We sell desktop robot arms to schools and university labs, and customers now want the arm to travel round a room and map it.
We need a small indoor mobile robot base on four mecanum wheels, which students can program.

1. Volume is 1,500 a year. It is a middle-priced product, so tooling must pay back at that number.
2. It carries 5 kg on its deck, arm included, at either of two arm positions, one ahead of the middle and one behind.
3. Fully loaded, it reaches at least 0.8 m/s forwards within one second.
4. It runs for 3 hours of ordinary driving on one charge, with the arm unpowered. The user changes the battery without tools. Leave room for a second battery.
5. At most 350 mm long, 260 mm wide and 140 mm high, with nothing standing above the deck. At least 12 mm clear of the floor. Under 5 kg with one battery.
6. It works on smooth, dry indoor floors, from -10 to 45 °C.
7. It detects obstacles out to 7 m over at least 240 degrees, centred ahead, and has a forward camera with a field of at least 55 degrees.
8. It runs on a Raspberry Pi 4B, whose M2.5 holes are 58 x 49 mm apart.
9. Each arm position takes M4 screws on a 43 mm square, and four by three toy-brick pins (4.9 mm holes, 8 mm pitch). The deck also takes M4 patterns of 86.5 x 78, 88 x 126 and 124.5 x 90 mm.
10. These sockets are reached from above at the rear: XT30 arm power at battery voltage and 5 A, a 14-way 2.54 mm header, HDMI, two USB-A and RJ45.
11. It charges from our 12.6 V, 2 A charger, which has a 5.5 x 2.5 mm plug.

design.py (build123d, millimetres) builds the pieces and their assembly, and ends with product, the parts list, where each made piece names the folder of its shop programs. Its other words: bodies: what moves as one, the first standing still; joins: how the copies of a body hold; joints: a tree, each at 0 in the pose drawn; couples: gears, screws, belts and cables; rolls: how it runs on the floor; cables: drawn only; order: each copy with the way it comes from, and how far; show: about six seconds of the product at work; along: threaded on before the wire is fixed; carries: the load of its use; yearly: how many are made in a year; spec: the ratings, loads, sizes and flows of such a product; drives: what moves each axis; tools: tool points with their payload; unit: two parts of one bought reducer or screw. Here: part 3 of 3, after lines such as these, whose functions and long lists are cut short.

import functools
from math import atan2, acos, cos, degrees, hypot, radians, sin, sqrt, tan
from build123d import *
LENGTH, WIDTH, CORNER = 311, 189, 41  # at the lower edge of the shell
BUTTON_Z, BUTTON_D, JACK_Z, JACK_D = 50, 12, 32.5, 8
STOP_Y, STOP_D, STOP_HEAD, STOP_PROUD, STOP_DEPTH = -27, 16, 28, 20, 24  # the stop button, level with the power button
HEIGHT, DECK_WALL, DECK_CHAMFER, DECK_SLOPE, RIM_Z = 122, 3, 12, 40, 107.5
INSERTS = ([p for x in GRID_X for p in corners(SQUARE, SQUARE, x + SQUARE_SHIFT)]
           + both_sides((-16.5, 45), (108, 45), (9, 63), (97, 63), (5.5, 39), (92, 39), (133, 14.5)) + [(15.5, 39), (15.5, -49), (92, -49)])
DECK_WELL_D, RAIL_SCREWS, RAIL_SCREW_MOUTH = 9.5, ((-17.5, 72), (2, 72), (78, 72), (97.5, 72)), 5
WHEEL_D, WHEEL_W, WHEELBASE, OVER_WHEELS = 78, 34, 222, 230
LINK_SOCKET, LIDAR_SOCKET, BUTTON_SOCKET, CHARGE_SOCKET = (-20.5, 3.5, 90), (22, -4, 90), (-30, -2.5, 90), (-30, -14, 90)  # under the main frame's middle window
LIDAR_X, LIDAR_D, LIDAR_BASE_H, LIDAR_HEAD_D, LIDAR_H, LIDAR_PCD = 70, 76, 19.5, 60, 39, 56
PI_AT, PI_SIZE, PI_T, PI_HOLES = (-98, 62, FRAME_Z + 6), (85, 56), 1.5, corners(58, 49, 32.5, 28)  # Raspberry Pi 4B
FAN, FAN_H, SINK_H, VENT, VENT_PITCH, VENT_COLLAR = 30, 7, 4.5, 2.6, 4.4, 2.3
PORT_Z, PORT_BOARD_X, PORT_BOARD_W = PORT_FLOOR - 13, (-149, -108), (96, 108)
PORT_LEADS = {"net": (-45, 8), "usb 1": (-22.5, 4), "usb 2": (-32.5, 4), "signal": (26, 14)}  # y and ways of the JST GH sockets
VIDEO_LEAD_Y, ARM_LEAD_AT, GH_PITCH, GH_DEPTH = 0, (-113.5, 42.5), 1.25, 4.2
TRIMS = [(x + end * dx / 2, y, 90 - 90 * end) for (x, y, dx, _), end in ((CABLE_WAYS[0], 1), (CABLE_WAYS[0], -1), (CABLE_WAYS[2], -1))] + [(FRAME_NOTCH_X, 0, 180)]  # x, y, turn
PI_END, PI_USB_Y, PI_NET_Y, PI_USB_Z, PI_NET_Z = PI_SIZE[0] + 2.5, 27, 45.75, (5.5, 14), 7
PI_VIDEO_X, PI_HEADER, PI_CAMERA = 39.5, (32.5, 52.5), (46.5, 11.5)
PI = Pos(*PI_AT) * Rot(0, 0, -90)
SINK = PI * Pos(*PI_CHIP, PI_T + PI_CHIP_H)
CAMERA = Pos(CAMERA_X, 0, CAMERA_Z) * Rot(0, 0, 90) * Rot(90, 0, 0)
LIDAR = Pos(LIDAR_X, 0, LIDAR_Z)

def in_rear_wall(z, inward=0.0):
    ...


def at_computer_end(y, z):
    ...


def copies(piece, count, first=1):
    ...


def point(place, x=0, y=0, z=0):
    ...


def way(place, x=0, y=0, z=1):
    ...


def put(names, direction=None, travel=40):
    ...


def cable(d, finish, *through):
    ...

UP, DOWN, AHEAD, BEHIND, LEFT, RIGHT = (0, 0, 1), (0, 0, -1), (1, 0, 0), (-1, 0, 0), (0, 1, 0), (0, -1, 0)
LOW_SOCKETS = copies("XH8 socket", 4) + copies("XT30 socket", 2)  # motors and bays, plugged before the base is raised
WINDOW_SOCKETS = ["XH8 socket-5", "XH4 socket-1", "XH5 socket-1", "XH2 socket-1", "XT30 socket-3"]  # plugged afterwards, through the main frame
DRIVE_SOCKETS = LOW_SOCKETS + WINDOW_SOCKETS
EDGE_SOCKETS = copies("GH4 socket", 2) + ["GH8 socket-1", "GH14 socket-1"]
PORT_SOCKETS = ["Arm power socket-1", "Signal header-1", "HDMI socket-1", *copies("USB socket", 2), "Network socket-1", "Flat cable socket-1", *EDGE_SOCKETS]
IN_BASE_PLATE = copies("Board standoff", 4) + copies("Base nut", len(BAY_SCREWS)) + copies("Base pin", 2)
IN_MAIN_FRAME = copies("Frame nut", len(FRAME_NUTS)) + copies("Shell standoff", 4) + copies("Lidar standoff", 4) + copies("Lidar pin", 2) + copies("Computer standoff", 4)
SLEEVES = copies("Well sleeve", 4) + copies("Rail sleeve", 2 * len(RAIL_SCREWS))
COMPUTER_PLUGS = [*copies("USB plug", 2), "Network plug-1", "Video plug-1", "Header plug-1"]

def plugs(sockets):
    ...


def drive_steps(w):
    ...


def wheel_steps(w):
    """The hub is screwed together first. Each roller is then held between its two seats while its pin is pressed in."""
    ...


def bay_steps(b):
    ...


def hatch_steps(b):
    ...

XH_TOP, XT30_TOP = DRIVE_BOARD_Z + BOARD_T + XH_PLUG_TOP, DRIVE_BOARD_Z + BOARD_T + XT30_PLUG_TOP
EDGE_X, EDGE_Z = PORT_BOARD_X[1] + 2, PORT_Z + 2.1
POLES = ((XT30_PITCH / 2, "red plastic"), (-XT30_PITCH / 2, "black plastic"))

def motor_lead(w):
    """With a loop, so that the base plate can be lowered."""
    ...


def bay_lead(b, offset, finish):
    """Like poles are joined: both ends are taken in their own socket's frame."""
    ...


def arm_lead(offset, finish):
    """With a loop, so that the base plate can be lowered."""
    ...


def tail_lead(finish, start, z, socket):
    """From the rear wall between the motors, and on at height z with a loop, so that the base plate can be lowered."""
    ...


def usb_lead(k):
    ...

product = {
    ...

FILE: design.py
    # Supply rails
    #   pack  11.1 V (9 to 12.6 V), 15 A fuse: either bay through its ideal diode, switched by the power button's transistor
    #         from 13.35 V a chopper puts the wheels' braking energy into a 3.9 ohm resistor (45 W for the moment of a stop)
    #   arm   pack voltage, 5 A, behind a resettable fuse of 8 A, which holds less as it warms: XT30 lead to the port board
    #   5 V   5 A step-down converter on the drive board: computer with its USB ports, camera and fan (3.1 A, link lead, with both serial lines) and lidar (0.4 A)
    #   3.3 V 0.15 A through a regulator on the drive board: controller, inertial sensor, Hall sensors; the camera takes its own from the computer
    #   charger 12.6 V 2 A: rear jack, through an electronic fuse (2.2 A; it shuts out reversed plugs and more than 13.1 V) and an ideal diode to each bay, so that the cells fill to nearly 4.2 V
    # Each wheel motor: a DRV8313 bridge (2.5 A peak), by one lead of three phases and five Hall wires to its XH8 socket.
    #   A shunt tells the controller its current; the bridge's comparator chops it at 2.4 A, the peak torque; the controller can reset each bridge
    # Lidar motor and scanner: 5 V and serial line from the XH4 socket. Power button, its LED and the stop button: the XH5 socket. Fan: 5 V from the computer's header plug
    # The fan draws air from under the deck through the shell's roof; it leaves by the wheel arches and the base plate's slots
    # No holding brakes: the power button cuts the drives, and the controller stops them when commands cease
    # Stop button: when its contact opens, the controller brakes the wheels, and after 0.6 s a separate timer cuts the bridges' supply; the arm keeps its own
    #   Once the button is released, the controller keeps the wheels still until the old commands have ceased and new ones come
    "cables": [
        *[motor_lead(w) for w in range(4)],
        *[bay_lead(b, offset, finish) for b in range(2) for offset, finish in POLES],
        *[arm_lead(offset, finish) for offset, finish in POLES],
        tail_lead("black plastic", point(in_rear_wall(BUTTON_Z, 18)), 55, BUTTON_SOCKET),
        tail_lead("red plastic", point(in_rear_wall(JACK_Z, 13)), 50.5, CHARGE_SOCKET),
        cable(2, "black plastic", (point(Pos(0, STOP_Y, 0) * in_rear_wall(BUTTON_Z), 0, STOP_D / 2 - 0.8, -15), LEFT), (point(in_rear_wall(BUTTON_Z), 0, 0.8 - BUTTON_D / 2, -15), LEFT)),  # the stop button's two wires go on in the power button's lead
        cable(3, "black plastic", (point(PI, PI_HEADER[0] + 15, PI_HEADER[1] + 2.8, PI_T + 8), AHEAD), ((6, 14.5, 75), AHEAD), ((16, 11, 65), DOWN), ((6, LINK_SOCKET[1] + 2, 55), BEHIND),
              ((-8, LINK_SOCKET[1], 55), BEHIND), ((*LINK_SOCKET[:2], XH_TOP), DOWN)),
        cable(2, "black plastic", (point(LIDAR, -LIDAR_D / 2 - 2, 0, 6.5), BEHIND), ((-8, LIDAR_SOCKET[1], 75.5), BEHIND), ((-17, LIDAR_SOCKET[1], 66), DOWN), ((-8, LIDAR_SOCKET[1], 56), AHEAD),
              ((10, LIDAR_SOCKET[1], 56), AHEAD), ((*LIDAR_SOCKET[:2], XH_TOP), DOWN)),
        cable(1.2, "red plastic", (point(SINK, -FAN / 2, 4, SINK_H + 4), LEFT), ((-55, 58, 80), (1, 0, 0.3)), (point(PI, 10, PI_HEADER[1], PI_T + 11.5), DOWN)),
        cable(0.5, "white plastic", (point(CAMERA, 0, -9.4, -1.2), DOWN), ((144, 0, 28), DOWN), ((139, 0, 23), BEHIND), ((134, 0, 28), UP), ((134, 0, 58), UP), ((128, 0, 64), BEHIND), ((22, -11, 64), BEHIND),
              ((-36, -11, 81), (-1, 0, 0.1)), ((-78, 8, 81), (-1, 0.6, 0)), (point(PI, *PI_CAMERA, PI_T + 5.5), DOWN)),  # its fold lets the shell lift off
        cable(0.5, "black plastic", (point(PI, PI_VIDEO_X - 6, -4, PI_T + 1.6), LEFT), ((-98, 31, 73), (0.5, -0.3, 0.3)), ((-98, 10, 74), RIGHT), ((EDGE_X - 2.5, VIDEO_LEAD_Y, PORT_Z + 1), BEHIND)),
        cable(1, "grey plastic", (point(PI, 10, PI_HEADER[1] - 2.8, PI_T + 7), BEHIND), ((-82, 52, 74), BEHIND), ((-94, 38, 76), RIGHT), ((EDGE_X, PORT_LEADS["signal"][0], EDGE_Z), BEHIND)),
        *[usb_lead(k) for k in range(2)],
        cable(3, "blue plastic", (point(at_computer_end(PI_NET_Y, PI_NET_Z), 0, 0, 12), RIGHT), ((-65, -50, 74), BEHIND), ((EDGE_X, PORT_LEADS["net"][0], EDGE_Z), BEHIND)),
    ],
    # The leads have no steps of their own: each is threaded, and soldered or plugged, when the later of its two ends goes in
    "order": [
        put("Main frame-1"), put(IN_MAIN_FRAME, DOWN, 15), put("Tie mount-1", UP, 10),
        *[put(f"Edge trim-{k}", way(Rot(0, 0, turn), -1, 0, 0), 8) for k, (_, _, turn) in enumerate(TRIMS, 1)],
        *[step for w in range(4) for step in drive_steps(w)], put(copies("Frame screw with thread lock", 6, 9), UP, 25), put(copies("Deck post", 2), UP, 25),
        put(copies("Deck pillar", 4), UP, 25), put(copies("Pillar screw with thread lock", 4), DOWN, 50),
        {"group": "computer", "steps": [put("Computer-1"), put(["Heat sink-1", "Fan frame-1", "Fan impeller-1"], UP, 20)]}, put("@computer", UP, 60), put(copies("Computer screw", 4), UP, 60),
        put(COMPUTER_PLUGS[:3], RIGHT, 18), put("Video plug-1", BEHIND, 10), put("Header plug-1", UP, 50),
        {"group": "lidar", "steps": [put(["Lidar base-1", "Lidar head-1"]), put("Lidar plate-1", DOWN, 10), put(copies("Plate screw", 4, 5), DOWN, 10)]},
        put("@lidar", UP, 60), put(copies("Plate screw", 4), UP, 60),
        {"group": "tail", "steps": [
            put("Tail cover-1"),
            {"group": "port board", "steps": [put("Port board-1"), put(PORT_SOCKETS, UP, 20)]},
            put("@port board", DOWN, 80), put(copies("Port screw", 4), DOWN, 70),
            put(["Power button-1", "Charging jack-1", "Stop button-1"], way(in_rear_wall(0)), 25), put(["Button nut-1", "Jack nut-1", "Stop nut-1"], way(in_rear_wall(0), 0, 0, -1), 45)]},
        {"put": ["@tail"], "path": [[0, 0, 3], [-60, 0, 0]]}, put(copies("Shell screw", 2, 7), UP, 55), {"put": plugs(EDGE_SOCKETS), "path": [[4, 0, 0], [0, 0, 40]]},
        {"group": "base", "steps": [
            put("Base plate-1"), put(IN_BASE_PLATE, DOWN, 10),
            {"group": "drive board", "steps": [put("Drive board-1"), put(DRIVE_SOCKETS, UP, 15)]}, put("@drive board", UP, 20), put(copies("Board screw", 4), UP, 25),
            *[step for b in range(2) for step in bay_steps(b)], put(copies("Liner screw", 8), UP, 65), put(plugs(LOW_SOCKETS), UP, 60)]},
        put("@base", DOWN, 65), put(copies("Frame screw with thread lock", 8), DOWN, 10), put(plugs(WINDOW_SOCKETS), UP, 90),
        {"group": "shell", "steps": [
            put("Shell-1"),
            {"group": "camera", "steps": [put("Camera holder-1"), put("Camera-1", AHEAD, 10), put(copies("Camera screw", 4), AHEAD, 15)]},
            {"put": ["@camera"], "path": [[-3, 0, -0.3], [0, 0, -75]]}, put(copies("Holder screw", 2), DOWN, 80)]},
        put("@shell", UP, 110), put(copies("Shell screw", 6), UP, 55),
        put("Deck frame-1", UP, 15), put(copies("Post screw", 2), UP, 15),
        {"group": "deck", "steps": [put("Deck-1"), put(copies("Deck insert", len(INSERTS)), DOWN, 40), put(SLEEVES, UP, 15)]},
        put("@deck", UP), put(copies("Deck screw", 4) + copies("Rail screw", 2 * len(RAIL_SCREWS)), UP, 25),
        *[step for w in range(4) for step in wheel_steps(w)],
        put("Battery-1", RIGHT, 90), *[step for b in range(2) for step in hatch_steps(b)],  # the left bay is for an optional second pack
    ],
    "show": [
        {"move": {"roll": 300, "lidar": 720}, "seconds": 2},
        {"move": {"roll": -100, "lidar": 1620}, "seconds": 2.5},
        {"move": {"roll": 0, "lidar": 2160}, "seconds": 1.5},
    ],
    "spec": {"size": [LENGTH + STOP_PROUD, OVER_WHEELS, HEIGHT], "grams": 4180, "volts": 11.1, "watts": 22, "run_hours": 3, "celsius": [-10, 45]},
}
